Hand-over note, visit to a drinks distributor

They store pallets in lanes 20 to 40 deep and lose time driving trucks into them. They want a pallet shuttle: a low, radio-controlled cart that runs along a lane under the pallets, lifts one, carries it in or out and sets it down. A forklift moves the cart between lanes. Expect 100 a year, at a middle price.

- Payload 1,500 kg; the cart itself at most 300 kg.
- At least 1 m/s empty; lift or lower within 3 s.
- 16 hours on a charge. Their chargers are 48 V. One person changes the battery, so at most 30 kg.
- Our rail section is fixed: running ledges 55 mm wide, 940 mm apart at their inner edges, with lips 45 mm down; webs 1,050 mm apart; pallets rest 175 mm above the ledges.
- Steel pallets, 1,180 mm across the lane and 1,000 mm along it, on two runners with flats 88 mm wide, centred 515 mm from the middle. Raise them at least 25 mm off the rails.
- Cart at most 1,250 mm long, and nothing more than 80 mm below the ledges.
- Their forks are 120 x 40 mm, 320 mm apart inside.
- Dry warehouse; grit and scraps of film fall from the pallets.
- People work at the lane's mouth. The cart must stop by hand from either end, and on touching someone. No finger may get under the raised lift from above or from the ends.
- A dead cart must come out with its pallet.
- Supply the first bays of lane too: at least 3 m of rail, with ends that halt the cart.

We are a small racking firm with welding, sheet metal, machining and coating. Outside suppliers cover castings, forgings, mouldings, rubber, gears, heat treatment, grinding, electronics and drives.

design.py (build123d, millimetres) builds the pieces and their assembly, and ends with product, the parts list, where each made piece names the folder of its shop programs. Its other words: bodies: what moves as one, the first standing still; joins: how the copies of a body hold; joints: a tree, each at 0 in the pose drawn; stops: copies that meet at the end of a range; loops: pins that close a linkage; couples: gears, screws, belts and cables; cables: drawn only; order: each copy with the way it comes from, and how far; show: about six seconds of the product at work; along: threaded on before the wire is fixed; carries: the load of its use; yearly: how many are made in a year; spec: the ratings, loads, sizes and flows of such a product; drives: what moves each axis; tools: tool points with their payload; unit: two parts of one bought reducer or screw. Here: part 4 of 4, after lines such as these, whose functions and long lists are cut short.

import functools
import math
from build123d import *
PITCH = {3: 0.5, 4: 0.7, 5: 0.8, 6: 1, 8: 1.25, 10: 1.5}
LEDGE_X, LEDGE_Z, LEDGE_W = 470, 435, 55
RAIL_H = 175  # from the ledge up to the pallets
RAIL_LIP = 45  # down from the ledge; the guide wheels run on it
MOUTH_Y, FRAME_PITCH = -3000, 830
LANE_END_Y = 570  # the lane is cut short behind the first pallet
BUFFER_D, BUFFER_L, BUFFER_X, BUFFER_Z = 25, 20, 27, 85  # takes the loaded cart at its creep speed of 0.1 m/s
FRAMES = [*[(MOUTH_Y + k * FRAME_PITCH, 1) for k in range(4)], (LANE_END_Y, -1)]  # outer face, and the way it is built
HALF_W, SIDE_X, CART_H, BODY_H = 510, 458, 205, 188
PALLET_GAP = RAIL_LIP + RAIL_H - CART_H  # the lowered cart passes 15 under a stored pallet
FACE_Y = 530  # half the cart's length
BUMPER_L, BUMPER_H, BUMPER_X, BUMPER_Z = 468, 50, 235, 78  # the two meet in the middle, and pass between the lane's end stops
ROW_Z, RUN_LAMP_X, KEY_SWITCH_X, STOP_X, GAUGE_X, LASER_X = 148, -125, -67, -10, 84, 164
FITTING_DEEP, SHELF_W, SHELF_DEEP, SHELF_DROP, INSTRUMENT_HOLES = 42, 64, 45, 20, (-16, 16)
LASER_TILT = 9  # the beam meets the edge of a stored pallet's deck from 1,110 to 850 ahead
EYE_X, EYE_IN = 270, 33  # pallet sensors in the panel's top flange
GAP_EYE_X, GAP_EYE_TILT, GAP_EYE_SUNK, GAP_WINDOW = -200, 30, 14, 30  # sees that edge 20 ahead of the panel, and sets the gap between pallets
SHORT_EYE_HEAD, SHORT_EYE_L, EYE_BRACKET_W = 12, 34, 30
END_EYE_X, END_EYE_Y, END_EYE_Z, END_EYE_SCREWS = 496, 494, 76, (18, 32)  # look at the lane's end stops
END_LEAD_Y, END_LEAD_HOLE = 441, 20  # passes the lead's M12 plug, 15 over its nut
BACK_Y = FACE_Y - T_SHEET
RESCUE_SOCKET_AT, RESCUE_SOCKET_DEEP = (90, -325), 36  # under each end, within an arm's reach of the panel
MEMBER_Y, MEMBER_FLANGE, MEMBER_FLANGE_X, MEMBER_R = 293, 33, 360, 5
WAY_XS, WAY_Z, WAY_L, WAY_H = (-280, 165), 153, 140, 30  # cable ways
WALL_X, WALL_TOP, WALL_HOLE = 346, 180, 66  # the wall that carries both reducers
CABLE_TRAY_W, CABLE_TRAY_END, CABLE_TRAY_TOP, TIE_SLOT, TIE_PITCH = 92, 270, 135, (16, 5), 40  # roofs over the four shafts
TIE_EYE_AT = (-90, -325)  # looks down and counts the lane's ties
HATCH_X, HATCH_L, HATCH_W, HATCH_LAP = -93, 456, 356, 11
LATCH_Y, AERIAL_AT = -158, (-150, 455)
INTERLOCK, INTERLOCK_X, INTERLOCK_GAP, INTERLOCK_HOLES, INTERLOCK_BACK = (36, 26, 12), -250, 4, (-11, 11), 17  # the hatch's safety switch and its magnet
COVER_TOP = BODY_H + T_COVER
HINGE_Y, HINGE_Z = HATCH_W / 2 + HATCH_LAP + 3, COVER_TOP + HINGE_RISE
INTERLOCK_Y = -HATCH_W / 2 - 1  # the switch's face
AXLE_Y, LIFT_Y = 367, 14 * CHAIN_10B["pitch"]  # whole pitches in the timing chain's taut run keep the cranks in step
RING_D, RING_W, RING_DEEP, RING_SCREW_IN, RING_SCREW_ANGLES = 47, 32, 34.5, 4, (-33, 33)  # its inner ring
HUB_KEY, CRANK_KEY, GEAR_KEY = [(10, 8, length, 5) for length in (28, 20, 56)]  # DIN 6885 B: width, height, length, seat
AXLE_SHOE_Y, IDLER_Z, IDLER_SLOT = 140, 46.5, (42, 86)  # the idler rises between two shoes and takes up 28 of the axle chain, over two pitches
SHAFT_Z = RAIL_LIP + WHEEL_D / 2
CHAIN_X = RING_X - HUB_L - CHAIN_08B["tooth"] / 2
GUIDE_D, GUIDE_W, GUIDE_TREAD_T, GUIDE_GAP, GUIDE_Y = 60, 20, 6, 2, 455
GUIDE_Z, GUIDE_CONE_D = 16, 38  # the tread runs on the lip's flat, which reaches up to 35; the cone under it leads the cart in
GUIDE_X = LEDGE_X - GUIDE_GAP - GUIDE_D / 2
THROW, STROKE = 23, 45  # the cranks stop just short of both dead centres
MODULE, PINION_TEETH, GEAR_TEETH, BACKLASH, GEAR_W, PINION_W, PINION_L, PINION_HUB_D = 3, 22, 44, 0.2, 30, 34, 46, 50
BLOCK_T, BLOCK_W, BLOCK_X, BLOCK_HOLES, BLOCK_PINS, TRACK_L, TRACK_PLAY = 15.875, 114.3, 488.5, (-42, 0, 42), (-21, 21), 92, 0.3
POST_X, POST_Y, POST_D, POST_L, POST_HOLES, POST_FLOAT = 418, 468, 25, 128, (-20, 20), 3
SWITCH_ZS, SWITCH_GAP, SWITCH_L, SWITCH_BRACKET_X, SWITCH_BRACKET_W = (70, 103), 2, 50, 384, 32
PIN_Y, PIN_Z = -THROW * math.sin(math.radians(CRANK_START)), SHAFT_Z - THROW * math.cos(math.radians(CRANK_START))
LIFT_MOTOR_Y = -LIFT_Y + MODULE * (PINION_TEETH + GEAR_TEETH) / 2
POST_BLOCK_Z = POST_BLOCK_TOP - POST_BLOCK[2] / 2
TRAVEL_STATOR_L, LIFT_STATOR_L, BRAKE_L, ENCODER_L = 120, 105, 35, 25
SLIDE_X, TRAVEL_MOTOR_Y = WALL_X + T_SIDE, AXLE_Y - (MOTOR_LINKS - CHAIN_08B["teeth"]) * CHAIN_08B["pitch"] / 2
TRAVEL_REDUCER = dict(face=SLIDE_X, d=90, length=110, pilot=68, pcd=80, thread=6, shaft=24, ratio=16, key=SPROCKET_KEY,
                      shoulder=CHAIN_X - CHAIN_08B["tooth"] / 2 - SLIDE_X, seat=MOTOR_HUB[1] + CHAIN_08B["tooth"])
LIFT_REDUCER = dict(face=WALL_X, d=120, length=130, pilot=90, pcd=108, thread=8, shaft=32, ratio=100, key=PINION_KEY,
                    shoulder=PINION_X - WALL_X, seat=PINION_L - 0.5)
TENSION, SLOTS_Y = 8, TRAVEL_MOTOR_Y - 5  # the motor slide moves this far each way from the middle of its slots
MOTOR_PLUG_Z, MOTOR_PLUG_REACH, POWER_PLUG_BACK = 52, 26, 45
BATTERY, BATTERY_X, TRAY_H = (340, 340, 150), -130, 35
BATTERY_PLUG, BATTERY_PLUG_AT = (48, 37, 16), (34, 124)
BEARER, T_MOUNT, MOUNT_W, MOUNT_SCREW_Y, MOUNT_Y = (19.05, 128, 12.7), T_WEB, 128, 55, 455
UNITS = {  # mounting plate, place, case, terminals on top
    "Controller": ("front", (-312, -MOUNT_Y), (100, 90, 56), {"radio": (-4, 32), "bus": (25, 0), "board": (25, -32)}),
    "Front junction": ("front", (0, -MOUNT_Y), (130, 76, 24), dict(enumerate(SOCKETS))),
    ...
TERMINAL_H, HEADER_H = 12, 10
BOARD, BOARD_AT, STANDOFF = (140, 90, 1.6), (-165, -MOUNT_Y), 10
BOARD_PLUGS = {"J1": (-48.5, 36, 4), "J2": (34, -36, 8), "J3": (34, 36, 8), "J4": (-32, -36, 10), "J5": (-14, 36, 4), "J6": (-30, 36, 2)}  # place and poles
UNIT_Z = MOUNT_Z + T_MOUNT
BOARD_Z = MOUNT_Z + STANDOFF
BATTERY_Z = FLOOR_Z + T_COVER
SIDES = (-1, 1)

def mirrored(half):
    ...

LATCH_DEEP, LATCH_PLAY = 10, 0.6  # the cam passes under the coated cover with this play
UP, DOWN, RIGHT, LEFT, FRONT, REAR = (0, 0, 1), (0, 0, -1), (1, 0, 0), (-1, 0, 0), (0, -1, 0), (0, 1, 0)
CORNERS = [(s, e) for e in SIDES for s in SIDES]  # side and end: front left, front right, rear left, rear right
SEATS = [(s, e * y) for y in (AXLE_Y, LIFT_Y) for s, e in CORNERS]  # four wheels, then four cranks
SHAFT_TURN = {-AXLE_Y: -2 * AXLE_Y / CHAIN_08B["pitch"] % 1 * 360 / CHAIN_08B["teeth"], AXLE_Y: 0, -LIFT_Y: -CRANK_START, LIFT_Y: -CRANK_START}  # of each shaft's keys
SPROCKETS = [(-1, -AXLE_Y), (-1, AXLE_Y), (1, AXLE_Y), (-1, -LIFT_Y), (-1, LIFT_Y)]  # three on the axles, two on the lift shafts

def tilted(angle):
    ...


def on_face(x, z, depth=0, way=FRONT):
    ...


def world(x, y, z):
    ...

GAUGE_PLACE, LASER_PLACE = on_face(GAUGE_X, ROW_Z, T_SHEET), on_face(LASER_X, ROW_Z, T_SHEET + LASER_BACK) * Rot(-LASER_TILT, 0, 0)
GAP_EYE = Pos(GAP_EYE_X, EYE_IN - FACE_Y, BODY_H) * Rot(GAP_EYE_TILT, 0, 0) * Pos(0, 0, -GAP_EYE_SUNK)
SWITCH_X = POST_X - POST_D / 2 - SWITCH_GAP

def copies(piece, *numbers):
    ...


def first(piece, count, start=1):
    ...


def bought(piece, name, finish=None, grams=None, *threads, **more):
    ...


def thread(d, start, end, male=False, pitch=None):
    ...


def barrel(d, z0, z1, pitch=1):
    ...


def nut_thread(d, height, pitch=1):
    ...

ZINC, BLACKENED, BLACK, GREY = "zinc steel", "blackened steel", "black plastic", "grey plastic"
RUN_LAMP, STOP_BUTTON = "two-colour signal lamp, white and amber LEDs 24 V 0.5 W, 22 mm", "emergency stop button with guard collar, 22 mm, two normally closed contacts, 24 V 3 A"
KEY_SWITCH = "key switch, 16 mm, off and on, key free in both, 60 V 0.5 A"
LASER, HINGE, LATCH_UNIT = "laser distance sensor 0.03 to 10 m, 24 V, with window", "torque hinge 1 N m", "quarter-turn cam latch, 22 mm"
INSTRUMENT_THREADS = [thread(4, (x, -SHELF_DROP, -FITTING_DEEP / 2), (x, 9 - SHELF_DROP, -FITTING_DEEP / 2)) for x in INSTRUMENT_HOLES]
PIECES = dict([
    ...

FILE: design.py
    bought("Lift switch", "inductive proximity switch M12, 24 V, 4 mm range, with lead and M12 plug", "nickel", 35, barrel(12, 0, -SWITCH_L)),
    bought("Lift switch nut", "panel nut M12 x 1", "nickel", 3, nut_thread(12, 4)),
    bought("Small panel nut", "panel nut M16 x 1", "nickel", 4, nut_thread(16, 4)), *[bought(piece, "panel nut M22 x 1", "nickel", 9, nut_thread(22, 5)) for piece in ("Large panel nut", "Socket nut")],
    bought("Sensor nut", "panel nut M18 x 1", "nickel", 7, nut_thread(18, 4)),
    bought("Grommet", "oval cable grommet 140 x 30", "black rubber", 14, material="rubber EPDM"),
    bought("Lead grommet", f"split cable grommet {END_LEAD_HOLE} x 5", "black rubber", 5, material="rubber EPDM"),
    bought("Bumper air switch", "air-wave pressure switch, two normally closed contacts, 24 V 1 A", GREY, 30, barrel(10, 0, 8, PITCH[10])),
    bought("Run lamp", RUN_LAMP, "#2a1c1c plastic", 45, barrel(22, 0, -16)), bought("Run lamp lens", RUN_LAMP, "white plastic", 6),
    bought("Key switch", KEY_SWITCH, "brass", 30, barrel(16, 0, -16)), bought("Key switch cylinder", KEY_SWITCH, "brass", 6),
    bought("Hatch switch", "coded magnetic safety switch, two normally closed contacts, 24 V 0.4 A, with lead and M12 plug", "red plastic", 60),
    bought("Hatch magnet", "coded magnet for the safety switch", "red plastic", 20),
    bought("Rescue socket", "panel socket, 22 mm, six poles, 80 V 16 A, touch-proof, with cap", BLACK, 35, barrel(22, 0, -16)),
    bought("Emergency stop button", STOP_BUTTON, "#2a1c1c plastic", 70, barrel(22, 0, -16)), bought("Emergency stop cap", STOP_BUTTON, "#6a4448 plastic", 12),
    bought("Battery gauge", "battery gauge, LED bar, 24 V 0.5 W, CAN, with window", "#5a1c18 plastic", 70, *INSTRUMENT_THREADS),
    bought("Laser sensor", LASER, "#8f8a9c plastic", 160, *INSTRUMENT_THREADS), bought("Laser lens", LASER, "#2c2440 plastic", 1),
    bought("Pallet sensor", "photoelectric sensor M18, 24 V, 0.3 m range", BLACK, 40, barrel(18, 0, -36)),
    bought("Tie sensor", "photoelectric sensor M18, 24 V, 0.1 m range, with background suppression", BLACK, 40, barrel(18, 0, -36)),
    bought("Gap sensor", "photoelectric sensor M18, short body, 24 V, 0.3 m range, with background suppression", BLACK, 30, barrel(18, 0, -SHORT_EYE_L)),
    bought("End sensor", "laser distance sensor M18, short body, 24 V, 3 m range, two normally closed PNP outputs", BLACK, 30, barrel(18, 0, -SHORT_EYE_L)),
    bought("Safety relay", "safety relay 24 V 3 W, two channels, force-guided contacts, monitored reset, feedback loop, 1 s off delay", "#e0b020 plastic", 330),
    bought("Precharge module", "precharge relay with 22 ohm resistor, 48 V, coil 24 V 1 W", BLACK, 70),
    bought("Controller", "programmable controller 24 V 5 W, 24 inputs and outputs, CAN and Ethernet", "#b8b8b0 plastic", 380),
    *[bought(f"{end} junction", "sensor junction box 24 V, 18 keyed M12 sockets, CAN, two hard-wired stop channels, two limit channels and a key loop", "#e0b020 plastic", 320) for end in ("Front", "Rear")],
    *[bought(f"{axis} drive", "servo drive 48 V, 30 A rated, 80 A peak, CAN, 24 V logic supply, safe torque off, brake output with release input, forward and reverse limit inputs",
             "#2c4468 paint", 900) for axis in ("Lift", "Travel")],
    bought("Converter", "DC converter 48 V to 24 V 100 W, with enable input", "aluminium", 420), bought("Receiver", "radio receiver 433 MHz, 24 V 1 W, external aerial", GREY, 140),
    bought("Fuse", "fuse 63 A 80 V in its holder", BLACK, 110), bought("Control fuse", "fuse 5 A 80 V in its holder", BLACK, 25),
    bought("Isolator", "battery isolator switch 48 V 100 A", "red plastic", 260),
    bought("Terminal block", "two-pole distribution block 125 A", GREY, 220), bought("Contactor", "DC contactor 48 V 100 A, coil 24 V 6 W, with mirror contact", BLACK, 430),
    bought("Battery", "lithium iron phosphate battery 48 V 60 Ah, with protection board, fused charge port, thermistor and charge counter on CAN", "#2a5a9a paint", 25000),
    bought("Battery plug", "keyed battery plug 120 A, two poles, two charge contacts and four data contacts", GREY, 60),
    bought("Aerial", "puck aerial 433 MHz", BLACK, 45, barrel(16, 0, -16)),
    bought("Hinge fixed leaf", HINGE, "stainless steel", 25), bought("Hinge moving leaf", HINGE, "stainless steel", 20),
    bought("Hatch pull", "recessed pull 120 x 50", BLACK, 30),
    bought("Latch body", LATCH_UNIT, "chrome", 25, barrel(22, 0, -LATCH_DEEP)),
    bought("Latch spindle", LATCH_UNIT, "chrome", 14, thread(5, (0, 0, -LATCH_DEEP - 2.9), (0, 0, 6.1 - LATCH_DEEP))),
    bought("Latch cam", "latch cam 34, square 8", ZINC, 16),
])

# ---------------------------------------------------------------- order of assembly
def put(names, way=UP, travel=300):
    return {"put": [names] if isinstance(names, str) else names, "from": list(way), "travel": travel}


def led(names, *path):
    return {"put": [names] if isinstance(names, str) else names, "path": [list(move) for move in path]}


def group(name, start, *steps):
    return {"group": name, "steps": [{"put": [start] if isinstance(start, str) else start}, *steps]}


def lane_frame(k, way):
    back, ahead = (0, way, 0), (0, -way, 0)
    return [group(f"rail carrier {k + 1}", f"Lane tie-{k + 1}", put(first("Rail seat", 2, 2 * k + 1), ahead, 30),
                  put([*first("Rail cleat", 2, 2 * k + 1), *first("Seat flange", 2, 2 * k + 1)], back, 80)),
            put(f"@rail carrier {k + 1}", ahead, 100), put(first("Seat screw", 12, 12 * k + 1), ahead, 30), put(first("Seat nut", 12, 12 * k + 1), back, 30)]


def by_frame(piece, count, side):
    """The copies of each lane frame that lie on that side; the last frame is turned round."""
    return [name for k, (_, way) in enumerate(FRAMES) for name in first(piece, count, (2 * k + (side * way > 0)) * count + 1)]


def flange_unit(k, side, y):
    """The gear lies loose until its shaft goes in, and is pushed toward the wall for the unit beside it."""
    room = {"aside": {"Lift gear-1": [-12, 0, 0]}} if (side, y) == (1, -LIFT_Y) else {}
    return [led([f"Main bearing housing-{k}", f"Main bearing inner ring-{k}"], (-12 * side, 0, 0), (0, 0, 200)) | room,
            put(first("Housing screw", 4, 4 * k - 3), (side, 0, 0), 40), put(first("Housing nut", 4, 4 * k - 3), (-side, 0, 0), 20) | room]


def key_path(y, side, slide):
    """A key is laid in its seat beside the hub, and pushed along into it."""
    return (-side * slide, 0, 0), [100 * c for c in tilted(SHAFT_TURN[y])]


def shafts():
    """The sprockets are held against the bearings' rings, and each shaft is pushed through from the left."""
    return [put([*first("Axle sprocket", 3), *first("Timing sprocket", 2)], UP, 200), put([*first("Axle", 2), *first("Lift shaft", 2)], LEFT, 1000),
            *[put(f"Ring set screw-{2 * k + n}", tilted(SHAFT_TURN[y] + side * angle), 100) for k, (side, y) in enumerate(SEATS) for n, angle in enumerate(RING_SCREW_ANGLES, 1)],
            *[led(f"Hub key-{k}", *key_path(y, side, HUB_KEY[2] + 2.5)) for k, (side, y) in enumerate(SPROCKETS[:3], 1)],
            *[led(f"Hub key-{k}", *key_path(y, side, HUB_KEY[2] + 5)) for k, (side, y) in enumerate(SPROCKETS[3:], 4)],
            led("Gear key-1", *key_path(-LIFT_Y, 1, GEAR_KEY[2] + 4.3)),
            *[put(f"Hub set screw-{k}", tilted(SHAFT_TURN[y]), 100) for k, (_, y) in enumerate([*SPROCKETS, (1, -LIFT_Y)], 1)]]


def tensioners():
    return [put(first("Chain shoe", 3), UP, 200), put(first("Slot washer", 2), LEFT, 20), put(first("Slot screw", 2), LEFT, 30),
            *[led(first(piece, 4, 3), (65, 0, 0), (0, 0, 200)) for piece in ("Slot washer", "Slot screw")],
            group("idler", "Idler stud-1", put(["Idler sprocket-1", "Idler inner ring-1"], LEFT, 20), put("Idler circlip-1", LEFT, 10)),
            put("@idler", UP, 200), *[led(name, (26, 0, 0), (0, 0, 30), (40, 0, 0), (0, 0, 200)) for name in ("Slide washer-5", "Slide screw-5")]]


def moulded_on(tread):
    return {"put": [tread], "in_place": "poured"}  # round the primed hub, in a mould


def guide_wheel(k, side):
    return [group(f"guide wheel {k}", f"Guide hub-{k}", moulded_on(f"Guide tread-{k}"),
                  put([f"Guide bearing outer ring-{k}", f"Guide bearing inner ring-{k}"], UP, 30), put(f"Guide hub circlip-{k}", UP, 20),
                  put(f"Guide pin-{k}", UP, 30), put(f"Guide pin circlip-{k}", DOWN, 20), put(f"Guide block-{k}", UP, 30),
                  put(f"Guide pin washer-{k}", UP, 20), put(f"Guide pin screw-{k}", UP, 20)),
            put(f"@guide wheel {k}", DOWN, 80), put(first("Guide block screw", 2, 2 * k - 1), (side, 0, 0), 30)]


def post_guide(k, side):
    out = (side, 0, 0)
    return [group(f"post guide {k}", f"Post block-{k}", put(f"Post bush-{2 * k - 1}", UP, 30), put(f"Post bush-{2 * k}", DOWN, 30), put(f"Grease nipple-{k}", (-side, 0, 0), 20)),
            put(f"@post guide {k}", UP, 100), put(first("Post block pin", 2, 2 * k - 1), out, 30), put(first("Post block screw", 4, 4 * k - 3), out, 30)]


def corner_fittings(k, side, end):
    out = (side, 0, 0)
    return [put(f"Service cover-{k}", out, 60), put(first("Service cover screw", 2, 2 * k - 1), out, 60),
            put([f"Lead grommet-{k}", f"End sensor bracket-{k}"], out, 30), put(first("Bracket screw", 2, 2 * k - 1), out, 60),
            put(f"End sensor-{k}", (0, end, 0), 50), led(f"Sensor nut-{k + 8}", (0, -40 * end, 0), (30 * side, 0, 0)),
            put([f"Wheel key-{k}", f"Crank key-{k}"], out, 40), group(f"wheel {k}", f"Wheel hub-{k}", moulded_on(f"Wheel tread-{k}")),
            put(f"@wheel {k}", out, 50), put(f"End screw with thread lock-{k}", out, 40), put(f"Crank-{k}", out, 40), put(f"Crank screw with thread lock-{k}", out, 60),
            put([f"Track roller inner ring-{k}", f"Track roller outer ring-{k}"], out, 30), put(f"Roller circlip-{k}", out, 15)]


def gearmotor(axis, k, *output):
    return group(f"{axis.lower()} gearmotor", [f"{axis} reducer {part}-1" for part in ("case", "output", "sun")],
                 put([f"{axis} motor {part}-1" for part in ("stator", "rotor", "brake", "encoder")], LEFT, 50), put(first("Motor screw", 4, 4 * k - 3), LEFT, 30), *output)


def electrical_plate(mount, k, *more):
    names = [name for name in UNITS if UNITS[name][0] == mount]
    screws = [screw for name in names for screw in first("Unit screw with thread lock", 2, 2 * list(UNITS).index(name) + 1)]
    return [group(f"{mount} electrics", f"{mount.title()} plate-1", *more, put([f"{name}-1" for name in names], UP, 100), put(screws, UP, 100)),
            put(f"@{mount} electrics", UP, 200), put(first("Plate screw", 4, 4 * k - 3), UP, 200)]


def end_panel(k, end):
    out, inside, pair = (0, end, 0), (0, -end, 0), 2 * k - 1
    bumpers = [group(f"bumper {n}", f"Bumper strip-{n}", put(f"Bumper-{n}", out, 20)) for n in (pair, pair + 1)]
    return [*bumpers,
            group(f"end {k}", f"End panel-{k}", put([*first("Panel lug", 2, pair), *first("Instrument shelf", 2, pair), f"Gap sensor shelf-{k}"], inside, 60),
                  put(first("Clinch nut", 4, 4 * k - 3), DOWN, 20),
                  put(f"@bumper {pair}", out, 30), put(f"@bumper {pair + 1}", out, 30),
                  put(first("Bumper screw", 4, 4 * k - 3), inside, 30), put(first("Bumper air switch", 2, pair), inside, 30),
                  put([f"Run lamp-{k}", f"Run lamp lens-{k}"], out, 50), put([f"Key switch-{k}", f"Key switch cylinder-{k}"], out, 50),
                  put([f"Emergency stop button-{k}", f"Emergency stop cap-{k}"], out, 50),
                  put([*first("Large panel nut", 2, pair), f"Small panel nut-{k}"], inside, 60),
                  put(f"Battery gauge-{k}", inside, 60), put([f"Laser sensor-{k}", *first("Laser lens", 2, pair)], tilted(end * (90 + LASER_TILT)), 60),
                  put(first("Instrument screw", 2, 4 * k - 3), DOWN, 30), put(first("Instrument screw", 2, 4 * k - 1), tilted(180 + end * LASER_TILT), 30),
                  put(f"Gap sensor-{k}", tilted(-end * GAP_EYE_TILT), 70), put(f"Sensor nut-{k + 6}", tilted(180 - end * GAP_EYE_TILT), 50),
                  put(first("Pallet sensor", 2, pair), UP, 60), put(first("Sensor nut", 2, pair), DOWN, 50)),
            put(f"@end {k}", out, 80), put(first("Lug shim", 2, pair), UP, 150),
            put(first("Panel screw", 2, 4 * k - 3), (end, 0, 0), 30), put(first("Panel screw", 2, 4 * k - 1), (-end, 0, 0), 30)]


def lift_deck(k, side):
    """The blocks are pinned and screwed to the deck on the bench; then it slides onto both rollers, over the posts."""
    return [put(first("Lift post", 2, 2 * k - 1), UP, 150),
            group(f"deck {k}", f"Lift deck-{k}", put(f"Deck skirt-{k}", DOWN, 30), put(first("Lift block", 2, 2 * k - 1), DOWN, 150),
                  put(first("Lift block pin", 4, 4 * k - 3), UP, 30), put(first("Lift block screw", 6, 6 * k - 5), UP, 30), put(f"Grip strip-{k}", UP, 20)),
            put(f"@deck {k}", (side, 0, 0), 150), put(first("Lift post screw", 4, 4 * k - 3), UP, 30),
            put(f"Deck apron-{k}", UP, 70), put(first("Apron screw with thread lock", 6, 6 * k - 5), UP, 30)]


CART_STEPS = [
    put(["Battery tray-1", "Cable bridge-1", "Switch bracket-1", *first("Plate bearer", 6), *first("Rescue pin", 2)]), put([*first("Rescue hood", 2), "Battery key-1"]),
    group("drive side", "Side plate-2", put(first("Wall stay", 2), LEFT, 20), put("Motor wall-1", LEFT, 20), put("Wall rib-1")),
    put("Side plate-1", LEFT, 30), put("@drive side"), put(["Front cross member-1", "Rear cross member-1"]),
    put(first("Cable tray", 2), UP, 100), *[led(f"Cable tray-{k}", (0, 40 * e, 0), (0, 0, 100)) for k, e in enumerate(SIDES, 3)],
    put(copies("Ear gusset", 1, 3), LEFT, 30), put(copies("Ear gusset", 2, 4), RIGHT, 30),
    put(first("Fork rib", 2), DOWN, 30), put(first("Fork pad", 2), DOWN, 30),
    put(first("Tie sensor", 2), DOWN, 60), *[led(f"Sensor nut-{k}", (0, 0, 60), (0, 90 * e, 0), (0, 0, 200)) for k, e in enumerate(SIDES, 5)],
    put(first("Rescue socket", 2), DOWN, 60), *[led(f"Socket nut-{k}", (0, 0, 60), (0, 90 * e, 0), (0, 0, 200)) for k, e in enumerate(SIDES, 1)],
    put(first("Grommet", 2), FRONT, 20), put(first("Grommet", 2, 3), REAR, 20),
    *[step for k, (side, _) in enumerate(CORNERS, 1) for step in (*guide_wheel(k, side), *post_guide(k, side))],
    gearmotor("Lift", 2, put("Pinion key-1", UP, 30), put("Lift pinion-1", RIGHT, 60), put("End washer-1", RIGHT, 20), put("End screw with thread lock-5", RIGHT, 30)),
    led("@lift gearmotor", (-92, 0, 0), (0, 0, 200)), led(first("Lift reducer screw", 4), (83, 0, 0), (0, 0, 200)), led("Lift gear-1", (34, 0, 0), (0, 0, 200)),
    *[step for k, seat in enumerate(SEATS, 1) for step in flange_unit(k, *seat)], *shafts(),
    gearmotor("Travel", 1, put("Motor slide-1", RIGHT, 80), put(first("Travel reducer screw", 4), RIGHT, 40),
              put("Sprocket key-1", UP, 30), put("Motor sprocket-1", RIGHT, 50), put("Sprocket set screw-1", UP, 40)),
    led("@travel gearmotor", (0, SLOTS_Y - TRAVEL_MOTOR_Y, 0), (0, 0, 200)),
    *[led(first(piece, 4), (-30, 0, 0), (0, -7, 0), (0, 0, 200)) for piece in ("Slide washer", "Slide screw")],
    put("Jack screw nut-1", REAR, 20), put("Jack screw-1", REAR, 40), *tensioners(),
    *[{"put": [f"{chain} chain-1"], "in_place": "threaded"} for chain in ("Motor", "Axle", "Timing")],  # each is closed by a connecting link, which is left off
    *[step for k, corner in enumerate(CORNERS, 1) for step in corner_fittings(k, *corner)],
    *electrical_plate("front", 1, put(first("Standoff", 6), DOWN, 20), put("Stop board-1", UP, 30), put(first("Board screw", 6), UP, 30)),
    *electrical_plate("rear", 2), *electrical_plate("middle", 3),
    put(first("Lift switch nut", 2, 3), REAR, 100), *[led(first(piece, 2), (-50, 0, 0), (0, 0, 200)) for piece in ("Lift switch", "Lift switch nut")],
    *end_panel(1, -1), *end_panel(2, 1),
    put(first("Chain guard", 2), UP, 40), put(first("Guard screw with thread lock", 8), UP, 30),
    *lift_deck(1, -1), *lift_deck(2, 1),
    put("Battery-1", UP, 220), led("Battery plug-1", (20, 0, 0), (0, 0, 100)),
    group("hatch", "Battery hatch-1", put("Hatch pull-1", UP, 30), put(first("Pull screw", 2), UP, 30), put(first("Pull nut", 2), DOWN, 30),
          put("Hatch magnet-1", DOWN, 30), put(first("Hatch switch screw", 2, 3), UP, 30), put(first("Hatch switch nut", 2, 3), DOWN, 30),
          put(["Latch body-1", "Latch spindle-1"], UP, 30), put("Large panel nut-5", DOWN, 30), put("Latch cam-1", DOWN, 30), put("Latch screw-1", DOWN, 30)),
    group("cover", "Top cover-1", put("Aerial-1", UP, 40), put("Small panel nut-3", DOWN, 30),
          put("Hatch switch-1", DOWN, 30), put(first("Hatch switch screw", 2), UP, 30), put(first("Hatch switch nut", 2), DOWN, 30), led("@hatch", (0, 20, 0), (0, 0, 60)),
          *[put([f"Hinge fixed leaf-{k}", f"Hinge moving leaf-{k}"], UP, 30) for k in (1, 2, 3)], put(first("Hinge screw", 12), UP, 30), put(first("Hinge nut", 12), DOWN, 20)),
    put("@cover", UP, 60), put(first("Cover screw with thread lock", 16), UP, 30),
]
ORDER = [
    {"put": first("Foot plate", 10)}, put(first("Upright", 10), UP, 50),
    *[step for k, (_, way) in enumerate(FRAMES) for step in lane_frame(k, way)],
    *[step for k in (1, 2) for step in (
        group(f"side beam {k}", f"Side beam-{k}", put(f"Beam cap-{2 * k - 1}", FRONT, 20), put(f"Beam cap-{2 * k}", REAR, 20)), put(f"@side beam {k}", UP, 450))],
    put(first("Beam screw", 2), FRONT, 30), put(first("Beam screw", 2, 3), REAR, 30),
    put(["Left rail-1", "Right rail-1"], UP, 250), put(by_frame("Rail screw", 2, -1), RIGHT, 30), put(by_frame("Rail screw", 2, 1), LEFT, 30),
    *[step for k, (outside, inside) in enumerate(((FRONT, REAR), (REAR, FRONT))) for step in (
        put(first("End stop", 2, 2 * k + 1), outside, 20), put(first("End stop screw", 6, 6 * k + 1), outside, 30),
        put(first("End stop nut", 6, 6 * k + 1), inside, 30), put(first("Stop buffer", 2, 2 * k + 1), inside, 30))],
    group("cart", "Belly pan-1", *CART_STEPS), put("@cart", UP, 300), put("Pallet-1", UP, 100),
]


def placed(steps):
    return [name for step in steps for name in (placed(step["steps"]) if "group" in step else step["put"]) if name[0] != "@"]


def flattened(steps):
    """Each group is built aside before the step or the group that takes it."""
    inner = lambda step: [s for s in step["steps"] if "group" in s]
    return [s for step in steps for s in ([*flattened(inner(step)), {**step, "steps": [s for s in step["steps"] if "group" not in s]}] if "group" in step else [step])]


# ---------------------------------------------------------------- what moves as one
def both_ends(k, *pieces):
    return [name for piece in pieces for name in first(piece, 2, 2 * k - 1)]


def keyed(*hubs):
    return [*copies("Hub key", *hubs), *copies("Hub set screw", *hubs)]


def axle(k, *more):
    return [f"Axle-{k}", *both_ends(k, "Main bearing inner ring", "Wheel key", "Wheel hub", "Wheel tread", "End screw with thread lock"),
            *first("Ring set screw", 4, 4 * k - 3), *more]


def lift_shaft(k, *more):
    return [f"Lift shaft-{k}", f"Timing sprocket-{k}", *keyed(k + 3), *both_ends(k + 2, "Main bearing inner ring"), *first("Ring set screw", 4, 4 * k + 5),
            *both_ends(k, "Crank", "Crank key", "Crank screw with thread lock", "Track roller inner ring", "Roller circlip"), *more]


def deck_body(k):
    return [f"Lift deck-{k}", f"Deck skirt-{k}", f"Deck apron-{k}", f"Grip strip-{k}", *both_ends(k, "Lift post", "Lift block"), *first("Apron screw with thread lock", 6, 6 * k - 5),
            *first("Lift post screw", 4, 4 * k - 3), *first("Lift block pin", 4, 4 * k - 3), *first("Lift block screw", 6, 6 * k - 5)]


CORNER_NAMES = ("front left", "front right", "rear left", "rear right")
MOVING = {
    "front axle": axle(1, "Axle sprocket-1", *keyed(1)),
    "rear axle": axle(2, *copies("Axle sprocket", 2, 3), *keyed(2, 3)),
    "idler": ["Idler sprocket-1"],
    "travel output": ["Travel reducer output-1", "Motor sprocket-1", "Sprocket key-1", "Sprocket set screw-1"],
    "travel rotor": ["Travel motor rotor-1", "Travel reducer sun-1"],
    "front cranks": lift_shaft(1, "Lift gear-1", "Gear key-1", "Hub set screw-6"),
    "rear cranks": lift_shaft(2),
    "lift output": ["Lift reducer output-1", "Lift pinion-1", "Pinion key-1", "End washer-1", "End screw with thread lock-5"],
    "lift rotor": ["Lift motor rotor-1", "Lift reducer sun-1"],
    "left deck": deck_body(1), "right deck": deck_body(2),
    **{f"{name} roller": [f"Track roller outer ring-{k}"] for k, name in enumerate(CORNER_NAMES, 1)},
    **{f"{name} guide wheel": [f"{piece}-{k}" for piece in ("Guide hub", "Guide tread", "Guide bearing outer ring", "Guide hub circlip")] for k, name in enumerate(CORNER_NAMES, 1)},
    "hatch": ["Battery hatch-1", *first("Hinge moving leaf", 3), *first("Hinge screw", 6, 7), *first("Hinge nut", 6, 7), "Latch body-1", "Large panel nut-5",
              "Hatch pull-1", *both_ends(1, "Pull screw", "Pull nut"), "Hatch magnet-1", *both_ends(2, "Hatch switch screw", "Hatch switch nut")],
    "latch": ["Latch spindle-1", "Latch cam-1", "Latch screw-1"],
}
CHASSIS = [name for name in ["Belly pan-1", *placed(CART_STEPS)] if not any(name in names for names in MOVING.values())]

WELDS = [
    *[(f"Upright-{k}", f"Foot plate-{k}") for k in range(1, 11)],
    *[pair for k in range(1, 11) for pair in ((f"Rail seat-{k}", f"Lane tie-{(k + 1) // 2}"), (f"Rail cleat-{k}", f"Rail seat-{k}"), (f"Seat flange-{k}", f"Rail seat-{k}"))],
    *[(f"Beam cap-{k}", f"Side beam-{(k + 1) // 2}") for k in range(1, 5)],
    *[(name, "Belly pan-1") for name in (*first("Side plate", 2), "Front cross member-1", "Rear cross member-1", "Motor wall-1", "Battery tray-1", "Cable bridge-1",
                                         "Switch bracket-1", *first("Plate bearer", 6), *first("Rescue hood", 2), *first("Fork rib", 2))],
    *zip(first("Rescue pin", 2), first("Rescue hood", 2)),
    *[(f"{end} cross member-1", name) for end in ("Front", "Rear") for name in (*first("Side plate", 2), "Motor wall-1")],
    *[("Wall rib-1", name) for name in ("Motor wall-1", "Side plate-2", "Belly pan-1")], *zip(first("Ear gusset", 4), copies("Side plate", 1, 2, 1, 2)),
    *[(stay, name) for stay in first("Wall stay", 2) for name in ("Motor wall-1", "Side plate-2")], ("Battery key-1", "Battery tray-1"),
    *zip(first("Cable tray", 4), 2 * ["Front cross member-1", "Rear cross member-1"]), *[(name, "Cable bridge-1") for name in first("Cable tray", 2)],
    *[(name, f"End panel-{k}") for k in (1, 2) for name in (*both_ends(k, "Panel lug", "Instrument shelf"), f"Gap sensor shelf-{k}")],
    *zip(first("Deck skirt", 2), first("Lift deck", 2)),
]
PRESSED = [
    *zip(first("Guide bearing outer ring", 4), first("Guide hub", 4)),
    *[(name, f"Post block-{k}") for k in range(1, 5) for name in both_ends(k, "Post bush", "Post block pin")],
    *[(name, f"Lift block-{k}") for k in range(1, 5) for name in both_ends(k, "Lift block pin")],
    *[(name, "Front plate-1") for name in first("Standoff", 6)], *[(f"Clinch nut-{k}", f"End panel-{(k + 3) // 4}") for k in range(1, 9)],
    ("Battery plug-1", "Battery-1"),  # its contact springs hold it, and a hand pulls it out
]
GLUED = [*[(name, "Belly pan-1") for name in first("Fork pad", 2)], *[(f"Grip strip-{k}", f"Lift deck-{k}") for k in (1, 2)],
         *[(f"Bumper-{k}", f"Bumper strip-{k}") for k in range(1, 5)], *zip(first("Stop buffer", 4), first("End stop", 4))]
JOINS = [
    *[[*pair, "weld"] for pair in WELDS],  # MIG fillet welds, in a jig
    *[[*pair, "press"] for pair in PRESSED], *[[*pair, "glue"] for pair in GLUED],
    *[[f"{wheel} tread-{k}", f"{wheel} hub-{k}", "overmould"] for wheel in ("Wheel", "Guide") for k in range(1, 5)],
    ["Battery-1", "Battery tray-1", "rests"],
    *[[f"{axis} reducer sun-1", f"{axis} motor rotor-1", "press"] for axis in ("Travel", "Lift")],  # the reducer's clamping hub grips the motor's shaft
]


def hinge(name, at, on="chassis", axis=RIGHT, **more):
    return {"name": name, "type": "hinge", "on": on, "moves": name, "at": world(*at), "axis": list(axis), **more}


TRAVEL_RANGE = [MOUTH_Y + BUFFER_L + FACE_Y, LANE_END_Y - BUFFER_L - FACE_Y]  # a whole lane is 20 to 40 pallets deep
JOINTS = [
    {"name": "travel", "type": "slide", "on": "lane", "moves": "chassis", "at": world(0, 0, RAIL_LIP), "axis": [0, 1, 0], "range": TRAVEL_RANGE, "lifts_off": True},  # it only rests on its rails
    {"name": "lift", "type": "slide", "on": "chassis", "moves": "left deck", "at": world(-POST_X, -POST_Y, POST_BLOCK_Z), "axis": [0, 0, 1], "range": [0, STROKE]},
    {"name": "right deck", "type": "slide", "on": "chassis", "moves": "right deck", "at": world(POST_X, -POST_Y, POST_BLOCK_Z), "axis": [0, 0, 1], "range": [0, STROKE]},
    hinge("front axle", (0, -AXLE_Y, SHAFT_Z)), hinge("rear axle", (0, AXLE_Y, SHAFT_Z)),
    hinge("travel output", (SLIDE_X, TRAVEL_MOTOR_Y, SHAFT_Z)), hinge("travel rotor", (SLIDE_X - TRAVEL_REDUCER["length"], TRAVEL_MOTOR_Y, SHAFT_Z)),
    hinge("idler", (-CHAIN_X, 0, IDLER_Z)),
    hinge("front cranks", (0, -LIFT_Y, SHAFT_Z)), hinge("rear cranks", (0, LIFT_Y, SHAFT_Z)),
    hinge("lift output", (WALL_X, LIFT_MOTOR_Y, SHAFT_Z)), hinge("lift rotor", (WALL_X - LIFT_REDUCER["length"], LIFT_MOTOR_Y, SHAFT_Z)),
    *[hinge(f"{name} roller", (s * BLOCK_X, e * LIFT_Y + PIN_Y, PIN_Z), f"{name.split()[0]} cranks") for name, (s, e) in zip(CORNER_NAMES, CORNERS)],
    *[hinge(f"{name} guide wheel", (s * GUIDE_X, e * GUIDE_Y, GUIDE_Z + GUIDE_W / 2), axis=UP) for name, (s, e) in zip(CORNER_NAMES, CORNERS)],
    # The friction of the three hinges holds the hatch at any angle; the latch has its stops and detents inside.
    hinge("hatch", (HATCH_X, HINGE_Y, HINGE_Z), axis=LEFT, range=[0, 170], after={"latch": 90}, holds_by=["Hinge fixed leaf-1", "Hinge moving leaf-1"]),
    hinge("latch", (HATCH_X, LATCH_Y, COVER_TOP), "hatch", UP, range=[0, 90], holds_by=["Latch body-1", "Latch spindle-1"]),
    # The pallet lies on the rails until the decks lift it, and only then rides with the cart; a forklift takes it away
    {"name": "pallet", "type": "slide", "on": "chassis", "moves": "pallet", "at": [0, 0, LEDGE_Z + RAIL_H], "axis": [0, 0, 1], "range": [0, 700], "loose": True},
]

# ---------------------------------------------------------------- cables
def cable(d, *corners, finish="black rubber"):
    """A cable on the chassis; its corners are rounded to four diameters."""
    corners, radius = [Vector(*p) for p in corners], 4 * d
    ways = [(b - a).normalized() for a, b in zip(corners, corners[1:])]
    through = [(corners[0], ways[0])]
    for corner, before, after in zip(corners[1:], ways, ways[1:]):
        reach = max(radius * math.tan(math.radians(before.get_angle(after)) / 2), d)
        through += [(corner - before * reach, before), (corner + after * reach, after)]
    through.append((corners[-1], ways[-1]))
    return {"d": d, "finish": finish, "through": [["chassis", world(*p), list(way)] for p, way in through]}


def terminal(name, k):
    _, (x, y), (_, _, height), terminals = UNITS[name]
    return x + terminals[k][0], y + terminals[k][1], UNIT_Z + height + TERMINAL_H


def header(name):
    return BOARD_AT[0] + BOARD_PLUGS[name][0], BOARD_AT[1] + BOARD_PLUGS[name][1], BOARD_Z + BOARD[2] + HEADER_H


def down_to(end, z, *via):
    return [*((x, y, z) for x, y in via), (*end[:2], z), end]


def up_from(start, z, *via):
    return down_to(start, z, *via[::-1])[::-1]


def up_and_over(start, end, z, *via):
    return [*up_from(start, z), *down_to(end, z, *via)]


def over_bridge(x, d):
    """From the rear bay through its cable way, down onto the tray and the bridge, and on to the front bay."""
    half = [(BAY_Y, RUN_Z), (MEMBER_Y - 20, RUN_Z), (MEMBER_Y - 80, CABLE_TRAY_TOP + d / 2 + 0.1)]
    return [(x, y, z) for y, z in mirrored(half)]


def to_bay(x, end, rise=0):
    """From above the motors down over the trays of that end, and through its cable way."""
    return [(x, end * (MEMBER_Y - 110), OVER_Z + rise), (x, end * (MEMBER_Y - 30), RUN_Z + rise), (x, end * BAY_Y, RUN_Z + rise)]


def front_to_rear(x, rise=0):
    return [*to_bay(x, -1, rise)[::-1], *to_bay(x, 1, rise)]


def from_rescue_socket(end, dx, dy, low, x, high):
    """Under the axle of that end at one height, and up past the edge of its tray to another."""
    start = (dx - end * RESCUE_SOCKET_AT[0], end * (dy - RESCUE_SOCKET_AT[1]), RESCUE_SOCKET_DEEP)
    return [*up_from(start, low), (x, end * RISER_Y, low), (x, end * RISER_Y, high)]

def drive_cables(axis, unit, y, stator_l, end):
    """The feed of the axis' drive at that end of the cart, and the motor's power, brake and encoder cables."""
    feed = terminal(f"{axis} drive", "feed")
    yield cable(10, *up_from(terminal("Terminal block", axis.lower()), OVER_Z), *to_bay(feed[0], end), *down_to(feed, RUN_Z))
    sockets = {"motor": (POWER_PLUG_BACK, 9, MOTOR), "brake": (stator_l + BRAKE_L / 2, 5, "black rubber"), "encoder": (stator_l + BRAKE_L + ENCODER_L / 2, 6, FEEDBACK)}
    for name, (back, d, finish) in sockets.items():
        x, z, plug = unit["face"] - unit["length"] - back, SHAFT_Z + MOTOR_PLUG_Z, terminal(f"{axis} drive", name)
        yield cable(d, (x, y + end * MOTOR_PLUG_REACH, z), (x, y + end * (MOTOR_PLUG_REACH + 25), z), *down_to(plug, RUN_Z, (plug[0], end * (MEMBER_Y - 30))), finish=finish)


def from_battery(side, rise=0):
    x, y, z = BATTERY_X + BATTERY[0] / 2 + BATTERY_PLUG[0] - 14, BATTERY_PLUG_AT[0] + side * BATTERY_PLUG[1] / 4, BATTERY_Z + BATTERY_PLUG_AT[1] + rise
    return [(x, y, z), (x + 25, y, z)]


def end_cables(junction, turn):
    """Each fitting of an end has its own lead to that end's junction box."""
    spun = lambda x, y, z: (turn * x, turn * y, z)
    socket = lambda k: spun(*terminal(junction, k))
    behind = lambda place, deep: [tuple((place * Pos(0, 0, -deep - run)).position) for run in (0, 22)]
    starts = {12: behind(on_face(RUN_LAMP_X, ROW_Z), FITTING_DEEP), 13: behind(on_face(KEY_SWITCH_X, ROW_Z), FITTING_DEEP), 14: behind(on_face(STOP_X, ROW_Z), FITTING_DEEP),
              16: behind(GAUGE_PLACE, FITTING_DEEP), 17: behind(LASER_PLACE, FITTING_DEEP), 7: behind(GAP_EYE, SHORT_EYE_L)}
    leads = [[*start, *down_to(socket(k), start[1][2])] for k, start in starts.items()]
    for s, (pallet, bumper, lane_end) in zip(SIDES, ((0, 1, 6), (5, 4, 11))):
        inward = [(END_EYE_X, SHORT_EYE_L - END_EYE_Y), (END_EYE_X, -END_LEAD_Y), (POST_X, -END_LEAD_Y)]
        leads += [up_and_over((s * EYE_X, EYE_IN - FACE_Y, BODY_H - 48), socket(pallet), 118, (s * 100, EYE_IN - FACE_Y)),
                  up_and_over((s * BUMPER_X, 16 - BACK_Y, BUMPER_Z + 15), socket(bumper), 111, (s * 70, 16 - BACK_Y)),
                  [*((s * x, y, END_EYE_Z) for x, y in inward), *down_to(socket(lane_end), 104, (s * 380, -END_LEAD_Y), (s * 90, -END_LEAD_Y))]]
    leads += [up_and_over((*TIE_EYE_AT, 48), socket(15), 74, (10, -395))]
    return [cable(4, *(spun(*p) for p in lead), finish=SIGNAL) for lead in leads]


RUN_Z, OVER_Z, BAY_Y, RISER_Y = WAY_Z - 4, 167, 330, 398  # along the trays; over the motors; where the end bays begin; just past the trays
LIVE, MOTOR, FEEDBACK, SIGNAL, BUS, SAFETY = (f"{colour} rubber" for colour in ("red", "orange", "green", "grey", "purple", "yellow"))
# 48 V, 60 Ah battery, 63 A fuse: plug, fuse, isolator, contactor, terminal block, in 16 mm2 single cores (100 A).
#   Travel servo, 24 A and 72 A at peak: travel drive; 2 x 6 mm2 from the block, and a motor, a brake and an encoder cable.
#   Lift servo, 18 A: lift drive, cabled likewise. Its current limit is set at 17.6 A, which holds a jammed lift to 18 kN at mid stroke.
# 48 V ahead of the contactor, 5 A control fuse, 1.5 mm2: the converter, so the controls outlast a stop,
#   and the precharge module, which fills the drives' capacitors before the contactor closes.
#   The converter's enable loop runs through J1, both trunks and the key switches of both ends in series. Either key turns off controls, radio and contactor, and locks the cart out.
# 24 V, 4 A, from the converter to J1 of the stop board. From there:
#   J2 and J3: the junction boxes, for the lamps, gauges, lasers, lift switches, and the pallet, gap, tie and end sensors; each box reports its sensors to the controller by CAN.
#   J4: the controller's supply and outputs. The controller feeds the receiver; one CAN bus joins it to both drives and to the battery, whose charge the gauges show.
#   J5: the safety relay, 1.7 A, which passes it on to the contactor's coil and to each drive's logic, encoder and brake output (0.5 A). J6: the precharge coil.
# Both stop buttons, the four bumper switches and the hatch switch lie in two closed loops, which run from the junction boxes to the safety relay in cables of their own.
# When either opens, the drives stop at their peak force; a second later the relay takes away both drives' torque and drops the contactor, and the springs set both brakes.
# It takes a reset by radio only on the pulse's edge, and only if the contactor's mirror contact has closed.
# Two end sensors at each end range the lane's end stops, and give the encoder its zero. Each has a slow and a halt output, which carry 24 V while the way is clear.
#   An end's box puts its two sensors in series, and its own lead takes both channels to the travel drive's limit inputs for that direction only; they don't pass the board.
#   2,000 from the stop ahead the cart ramps down to 0.1 m/s, and it halts 10 before the buffer; it leaves at full speed. A broken core, a pulled plug or a dead sensor bars that direction.
# Rescue: the sockets under both ends lie in parallel, and take the service kit's lead, which is left off
#   24 V, 0.5 A each, 0.75 mm2: the drives' release inputs, which feed the brake coils directly. With its travel brake open, a dead cart is towed out under its pallet with 0.4 kN.
#   58 V, 10 A, 2.5 mm2: the battery's fused charge port, which gives nothing back. A flat cart sets its pallet down and creeps home on it, or is charged with its battery in place.
CABLES = [
    cable(7, *from_battery(1), *down_to(terminal("Fuse", "in"), from_battery(1)[0][2]), finish=LIVE),
    cable(7, *up_and_over(terminal("Fuse", "out"), terminal("Isolator", "in"), 110), finish=LIVE),
    cable(7, *up_and_over(terminal("Isolator", "out"), terminal("Contactor", "in"), 120, (220, -18)), finish=LIVE),
    cable(7, *up_and_over(terminal("Contactor", "out"), terminal("Terminal block", "plus"), 124), finish=LIVE),
    cable(7, *from_battery(-1), *down_to(terminal("Terminal block", "minus"), from_battery(-1)[0][2])),
    *drive_cables("Lift", LIFT_REDUCER, LIFT_MOTOR_Y, LIFT_STATOR_L, -1), *drive_cables("Travel", TRAVEL_REDUCER, TRAVEL_MOTOR_Y, TRAVEL_STATOR_L, 1),

    cable(3, *up_and_over(terminal("Contactor", "tap"), terminal("Control fuse", "in"), 108), finish=LIVE),
    cable(3, *up_and_over(terminal("Control fuse", "precharge"), terminal("Precharge module", "in"), 114, (310, 0)), finish=LIVE),
    cable(3, *up_and_over(terminal("Precharge module", "out"), terminal("Terminal block", "precharge"), 90), finish=LIVE),
    cable(3, *up_from(terminal("Control fuse", "converter"), OVER_Z + 9, (162, 60)), *to_bay(162, 1), *down_to(terminal("Converter", "plus"), RUN_Z + 10, (162, 365), (-250, 365)), finish=LIVE),
    cable(3, *up_from(terminal("Terminal block", "converter"), OVER_Z, (167, 75)), *to_bay(167, 1), *down_to(terminal("Converter", "minus"), RUN_Z + 10, (167, 372), (-200, 372))),
    cable(6, *up_from(terminal("Converter", "out"), RUN_Z), *over_bridge(-334, 6), *down_to(header("J1"), RUN_Z + 10, (-334, -385), (-262, -385))),
    cable(4, *up_from(terminal("Precharge module", "coil"), OVER_Z + 9, (204, -60)), *to_bay(204, -1), *down_to(header("J6"), RUN_Z + 10, (204, -365), (-160, -365)), finish=SIGNAL),

    cable(6, *up_and_over(terminal("Safety relay", "board"), header("J5"), RUN_Z + 24, (300, -400), (-130, -400)), finish=SAFETY),
    cable(5, *up_from(terminal("Contactor", "coil"), OVER_Z + 9, (197, -70)), *to_bay(197, -1), *down_to(terminal("Safety relay", "contactor"), RUN_Z + 10, (197, -375)), finish=SAFETY),
    cable(5, *up_and_over(terminal("Front junction", 9), terminal("Safety relay", "front loop"), 130, (50, -468), (280, -468)), finish=SAFETY),
    cable(5, *up_from(terminal("Safety relay", "rear loop"), RUN_Z + 16, (155, -380)), *front_to_rear(155), *down_to(terminal("Rear junction", 9), RUN_Z + 16, (155, 385), (0, 400)), finish=SAFETY),
    cable(6, *up_and_over(terminal("Safety relay", "lift"), terminal("Lift drive", "safe off"), 122), finish=SAFETY),
    cable(6, *up_from(terminal("Safety relay", "travel"), RUN_Z + 16, (147, -390)), *front_to_rear(147), *down_to(terminal("Travel drive", "safe off"), RUN_Z + 22, (147, 395)), finish=SAFETY),
    cable(4, *up_and_over(terminal("Rear junction", 8), terminal("Travel drive", "rear limits"), 112), finish=SAFETY),
    cable(4, *up_from(terminal("Front junction", 8), 120, (60, -420)), (228, -RISER_Y, RUN_Z), *front_to_rear(228), *down_to(terminal("Travel drive", "front limits"), RUN_Z, (228, 385)), finish=SAFETY),
    cable(4, *[(INTERLOCK_X, INTERLOCK_Y - INTERLOCK[1] - run, BODY_H - INTERLOCK[2] / 2) for run in (0, 22)], (-80, -227, 142), (-80, -265, 142), (INTERLOCK_X, -265, RUN_Z),
          (INTERLOCK_X, -BAY_Y - 20, RUN_Z), (-30, -RISER_Y, RUN_Z), *down_to(terminal("Front junction", 3), 124), finish=SAFETY),  # slack to lift the cover

    cable(8, *from_rescue_socket(-1, -4, 0, 72, 86, RUN_Z + 9), (211, -370, RUN_Z + 9), *front_to_rear(211, 9), (211, 370, RUN_Z + 9), *from_rescue_socket(1, -4, 0, 72, -94, RUN_Z + 9)[::-1]),
    *[cable(4, *from_rescue_socket(end, 5, 3, 58, terminal(drive, "release")[0], 100), *down_to(terminal(drive, "release"), 100)) for end, drive in zip(SIDES, ("Lift drive", "Travel drive"))],
    cable(5, *from_battery(0, -4), (131, 34, 150), (131, 70, OVER_Z), *to_bay(131, 1), *from_rescue_socket(1, 5, -3, 66, 131, RUN_Z)[::-1], finish=LIVE),

    cable(6, *up_and_over(terminal("Controller", "bus"), terminal("Lift drive", "second bus"), 137), finish=BUS),
    cable(6, *up_from(terminal("Lift drive", "bus"), RUN_Z), *front_to_rear(139), *down_to(terminal("Travel drive", "bus"), RUN_Z), finish=BUS),
    cable(4, *from_battery(0, 4), (173, 60, OVER_Z), *to_bay(173, 1), *down_to(terminal("Travel drive", "second bus"), RUN_Z), finish=BUS),
    cable(8, *up_and_over(terminal("Controller", "board"), header("J4"), 128), finish=SIGNAL),
    cable(7, *up_and_over(terminal("Front junction", 2), header("J2"), 96, (-60, -491)), finish=SIGNAL),
    cable(7, *up_from(terminal("Rear junction", 10), RUN_Z - 9, (-60, 380), (-324, 380)), *over_bridge(-324, 7), *down_to(header("J3"), RUN_Z - 9, (-324, -375), (-180, -375)), finish=SIGNAL),
    cable(5, *up_from(terminal("Receiver", "out"), RUN_Z, (-316, 395)), *over_bridge(-316, 5), *down_to(terminal("Controller", "radio"), RUN_Z), finish=SIGNAL),
    cable(3, *up_from((*AERIAL_AT, COVER_TOP - 22), 96, (-215, MOUNT_Y), (-215, 490)), *down_to(terminal("Receiver", "aerial"), 80, (-100, 490), (-100, MOUNT_Y))),  # slack to lift the cover
    *[cable(4, (SWITCH_X - SWITCH_L, POST_Y, z), (SWITCH_X - SWITCH_L - 20, POST_Y, z), *down_to(terminal("Rear junction", k), run_z, (290, POST_Y), (40, POST_Y)), finish=SIGNAL)
      for z, k, run_z in zip(SWITCH_ZS, (2, 3), (86, 94))],
    *end_cables("Front junction", 1), *end_cables("Rear junction", -1),
]

product = {
    "name": "Two-way radio pallet shuttle robot, 1500 kg, in its rack lane",
    "yearly": 100,
    "pieces": PIECES,
    "bodies": {"lane": [], "chassis": CHASSIS, **MOVING, "pallet": ["Pallet-1"]},
    "joins": JOINS,
    "joints": JOINTS,
    "stops": [{"joint": "travel", "at": TRAVEL_RANGE[0], "between": ["End panel-1", "Stop buffer-1"]},
              {"joint": "travel", "at": TRAVEL_RANGE[1], "between": ["End panel-2", "Stop buffer-3"]}],
    "loops": [{"type": "slot", "between": [f"{name.split()[1]} deck", f"{name} roller"], "at": world(s * BLOCK_X, e * LIFT_Y + PIN_Y, PIN_Z), "axis": [1, 0, 0], "along": [0, 1, 0]}
              for name, (s, e) in zip(CORNER_NAMES, CORNERS)],
    "couples": [  # listed from each axis back to its motor; the power flows the other way, and all four wheels drive
        {"follows": "rear axle", "drive": "travel", "between": ["Wheel tread-4", "Right rail-1"], "friction": True},
        {"follows": "front axle", "drive": "rear axle", "between": ["Axle sprocket-1", "Axle sprocket-2"], "belt": "Axle chain-1"},
        {"follows": "idler", "drive": "rear axle", "between": ["Idler sprocket-1", "Axle sprocket-2"], "belt": "Axle chain-1", "crossed": True},
        {"follows": "travel output", "drive": "rear axle", "between": ["Motor sprocket-1", "Axle sprocket-3"], "belt": "Motor chain-1"},
        {"follows": "travel rotor", "drive": "travel output", "ratio": TRAVEL_REDUCER["ratio"], "between": ["Travel reducer sun-1", "Travel reducer output-1"], "unit": True},
        {"follows": "rear cranks", "drive": "front cranks", "between": ["Timing sprocket-2", "Timing sprocket-1"], "belt": "Timing chain-1"},
        {"follows": "lift output", "drive": "front cranks", "ratio": -GEAR_TEETH / PINION_TEETH, "between": ["Lift pinion-1", "Lift gear-1"]},
        {"follows": "lift rotor", "drive": "lift output", "ratio": LIFT_REDUCER["ratio"], "between": ["Lift reducer sun-1", "Lift reducer output-1"], "unit": True},
    ],
    "drives": [
        {"joint": "travel", "by": ["Travel motor stator-1", "Travel motor rotor-1"], "rated": 770, "peak": 2300, "speed": 1100, "brake": True},
        {"joint": "lift", "by": ["Lift motor stator-1", "Lift motor rotor-1"], "rated": 18000, "peak": 18000, "speed": 22.5, "brake": True},  # least force, at mid stroke; mean speed
    ],
    "tools": [{"on": f"Grip strip-{k}", "at": world(s * BLOCK_X, 0, CART_H), "payload_kg": 750} for k, s in enumerate(SIDES, 1)],  # 1,500 kg; the runners bear over the lift blocks
    "cables": CABLES,
    "carries": [{"on": first("Grip strip", 2), "newtons": 14700}],
    "spec": {"grams": 250000 + 220000,
             "volts": 48, "watts": 1000 + 750, "run_hours": 16},
    "order": flattened(ORDER),
    "show": [
        {"move": {"lift": PALLET_GAP}, "seconds": 0.4},
        {"move": {"lift": STROKE, "pallet": STROKE - PALLET_GAP}, "seconds": 0.8},
        {"move": {"travel": TRAVEL_RANGE[0] + 40, "lift": STROKE}, "seconds": 2.6},
        {"move": {"lift": PALLET_GAP, "pallet": 0}, "seconds": 0.8},
        {"move": {"lift": 0}, "seconds": 0.4},
        {"move": {"pallet": 700, "lift": 0}, "seconds": 1},
    ],
}
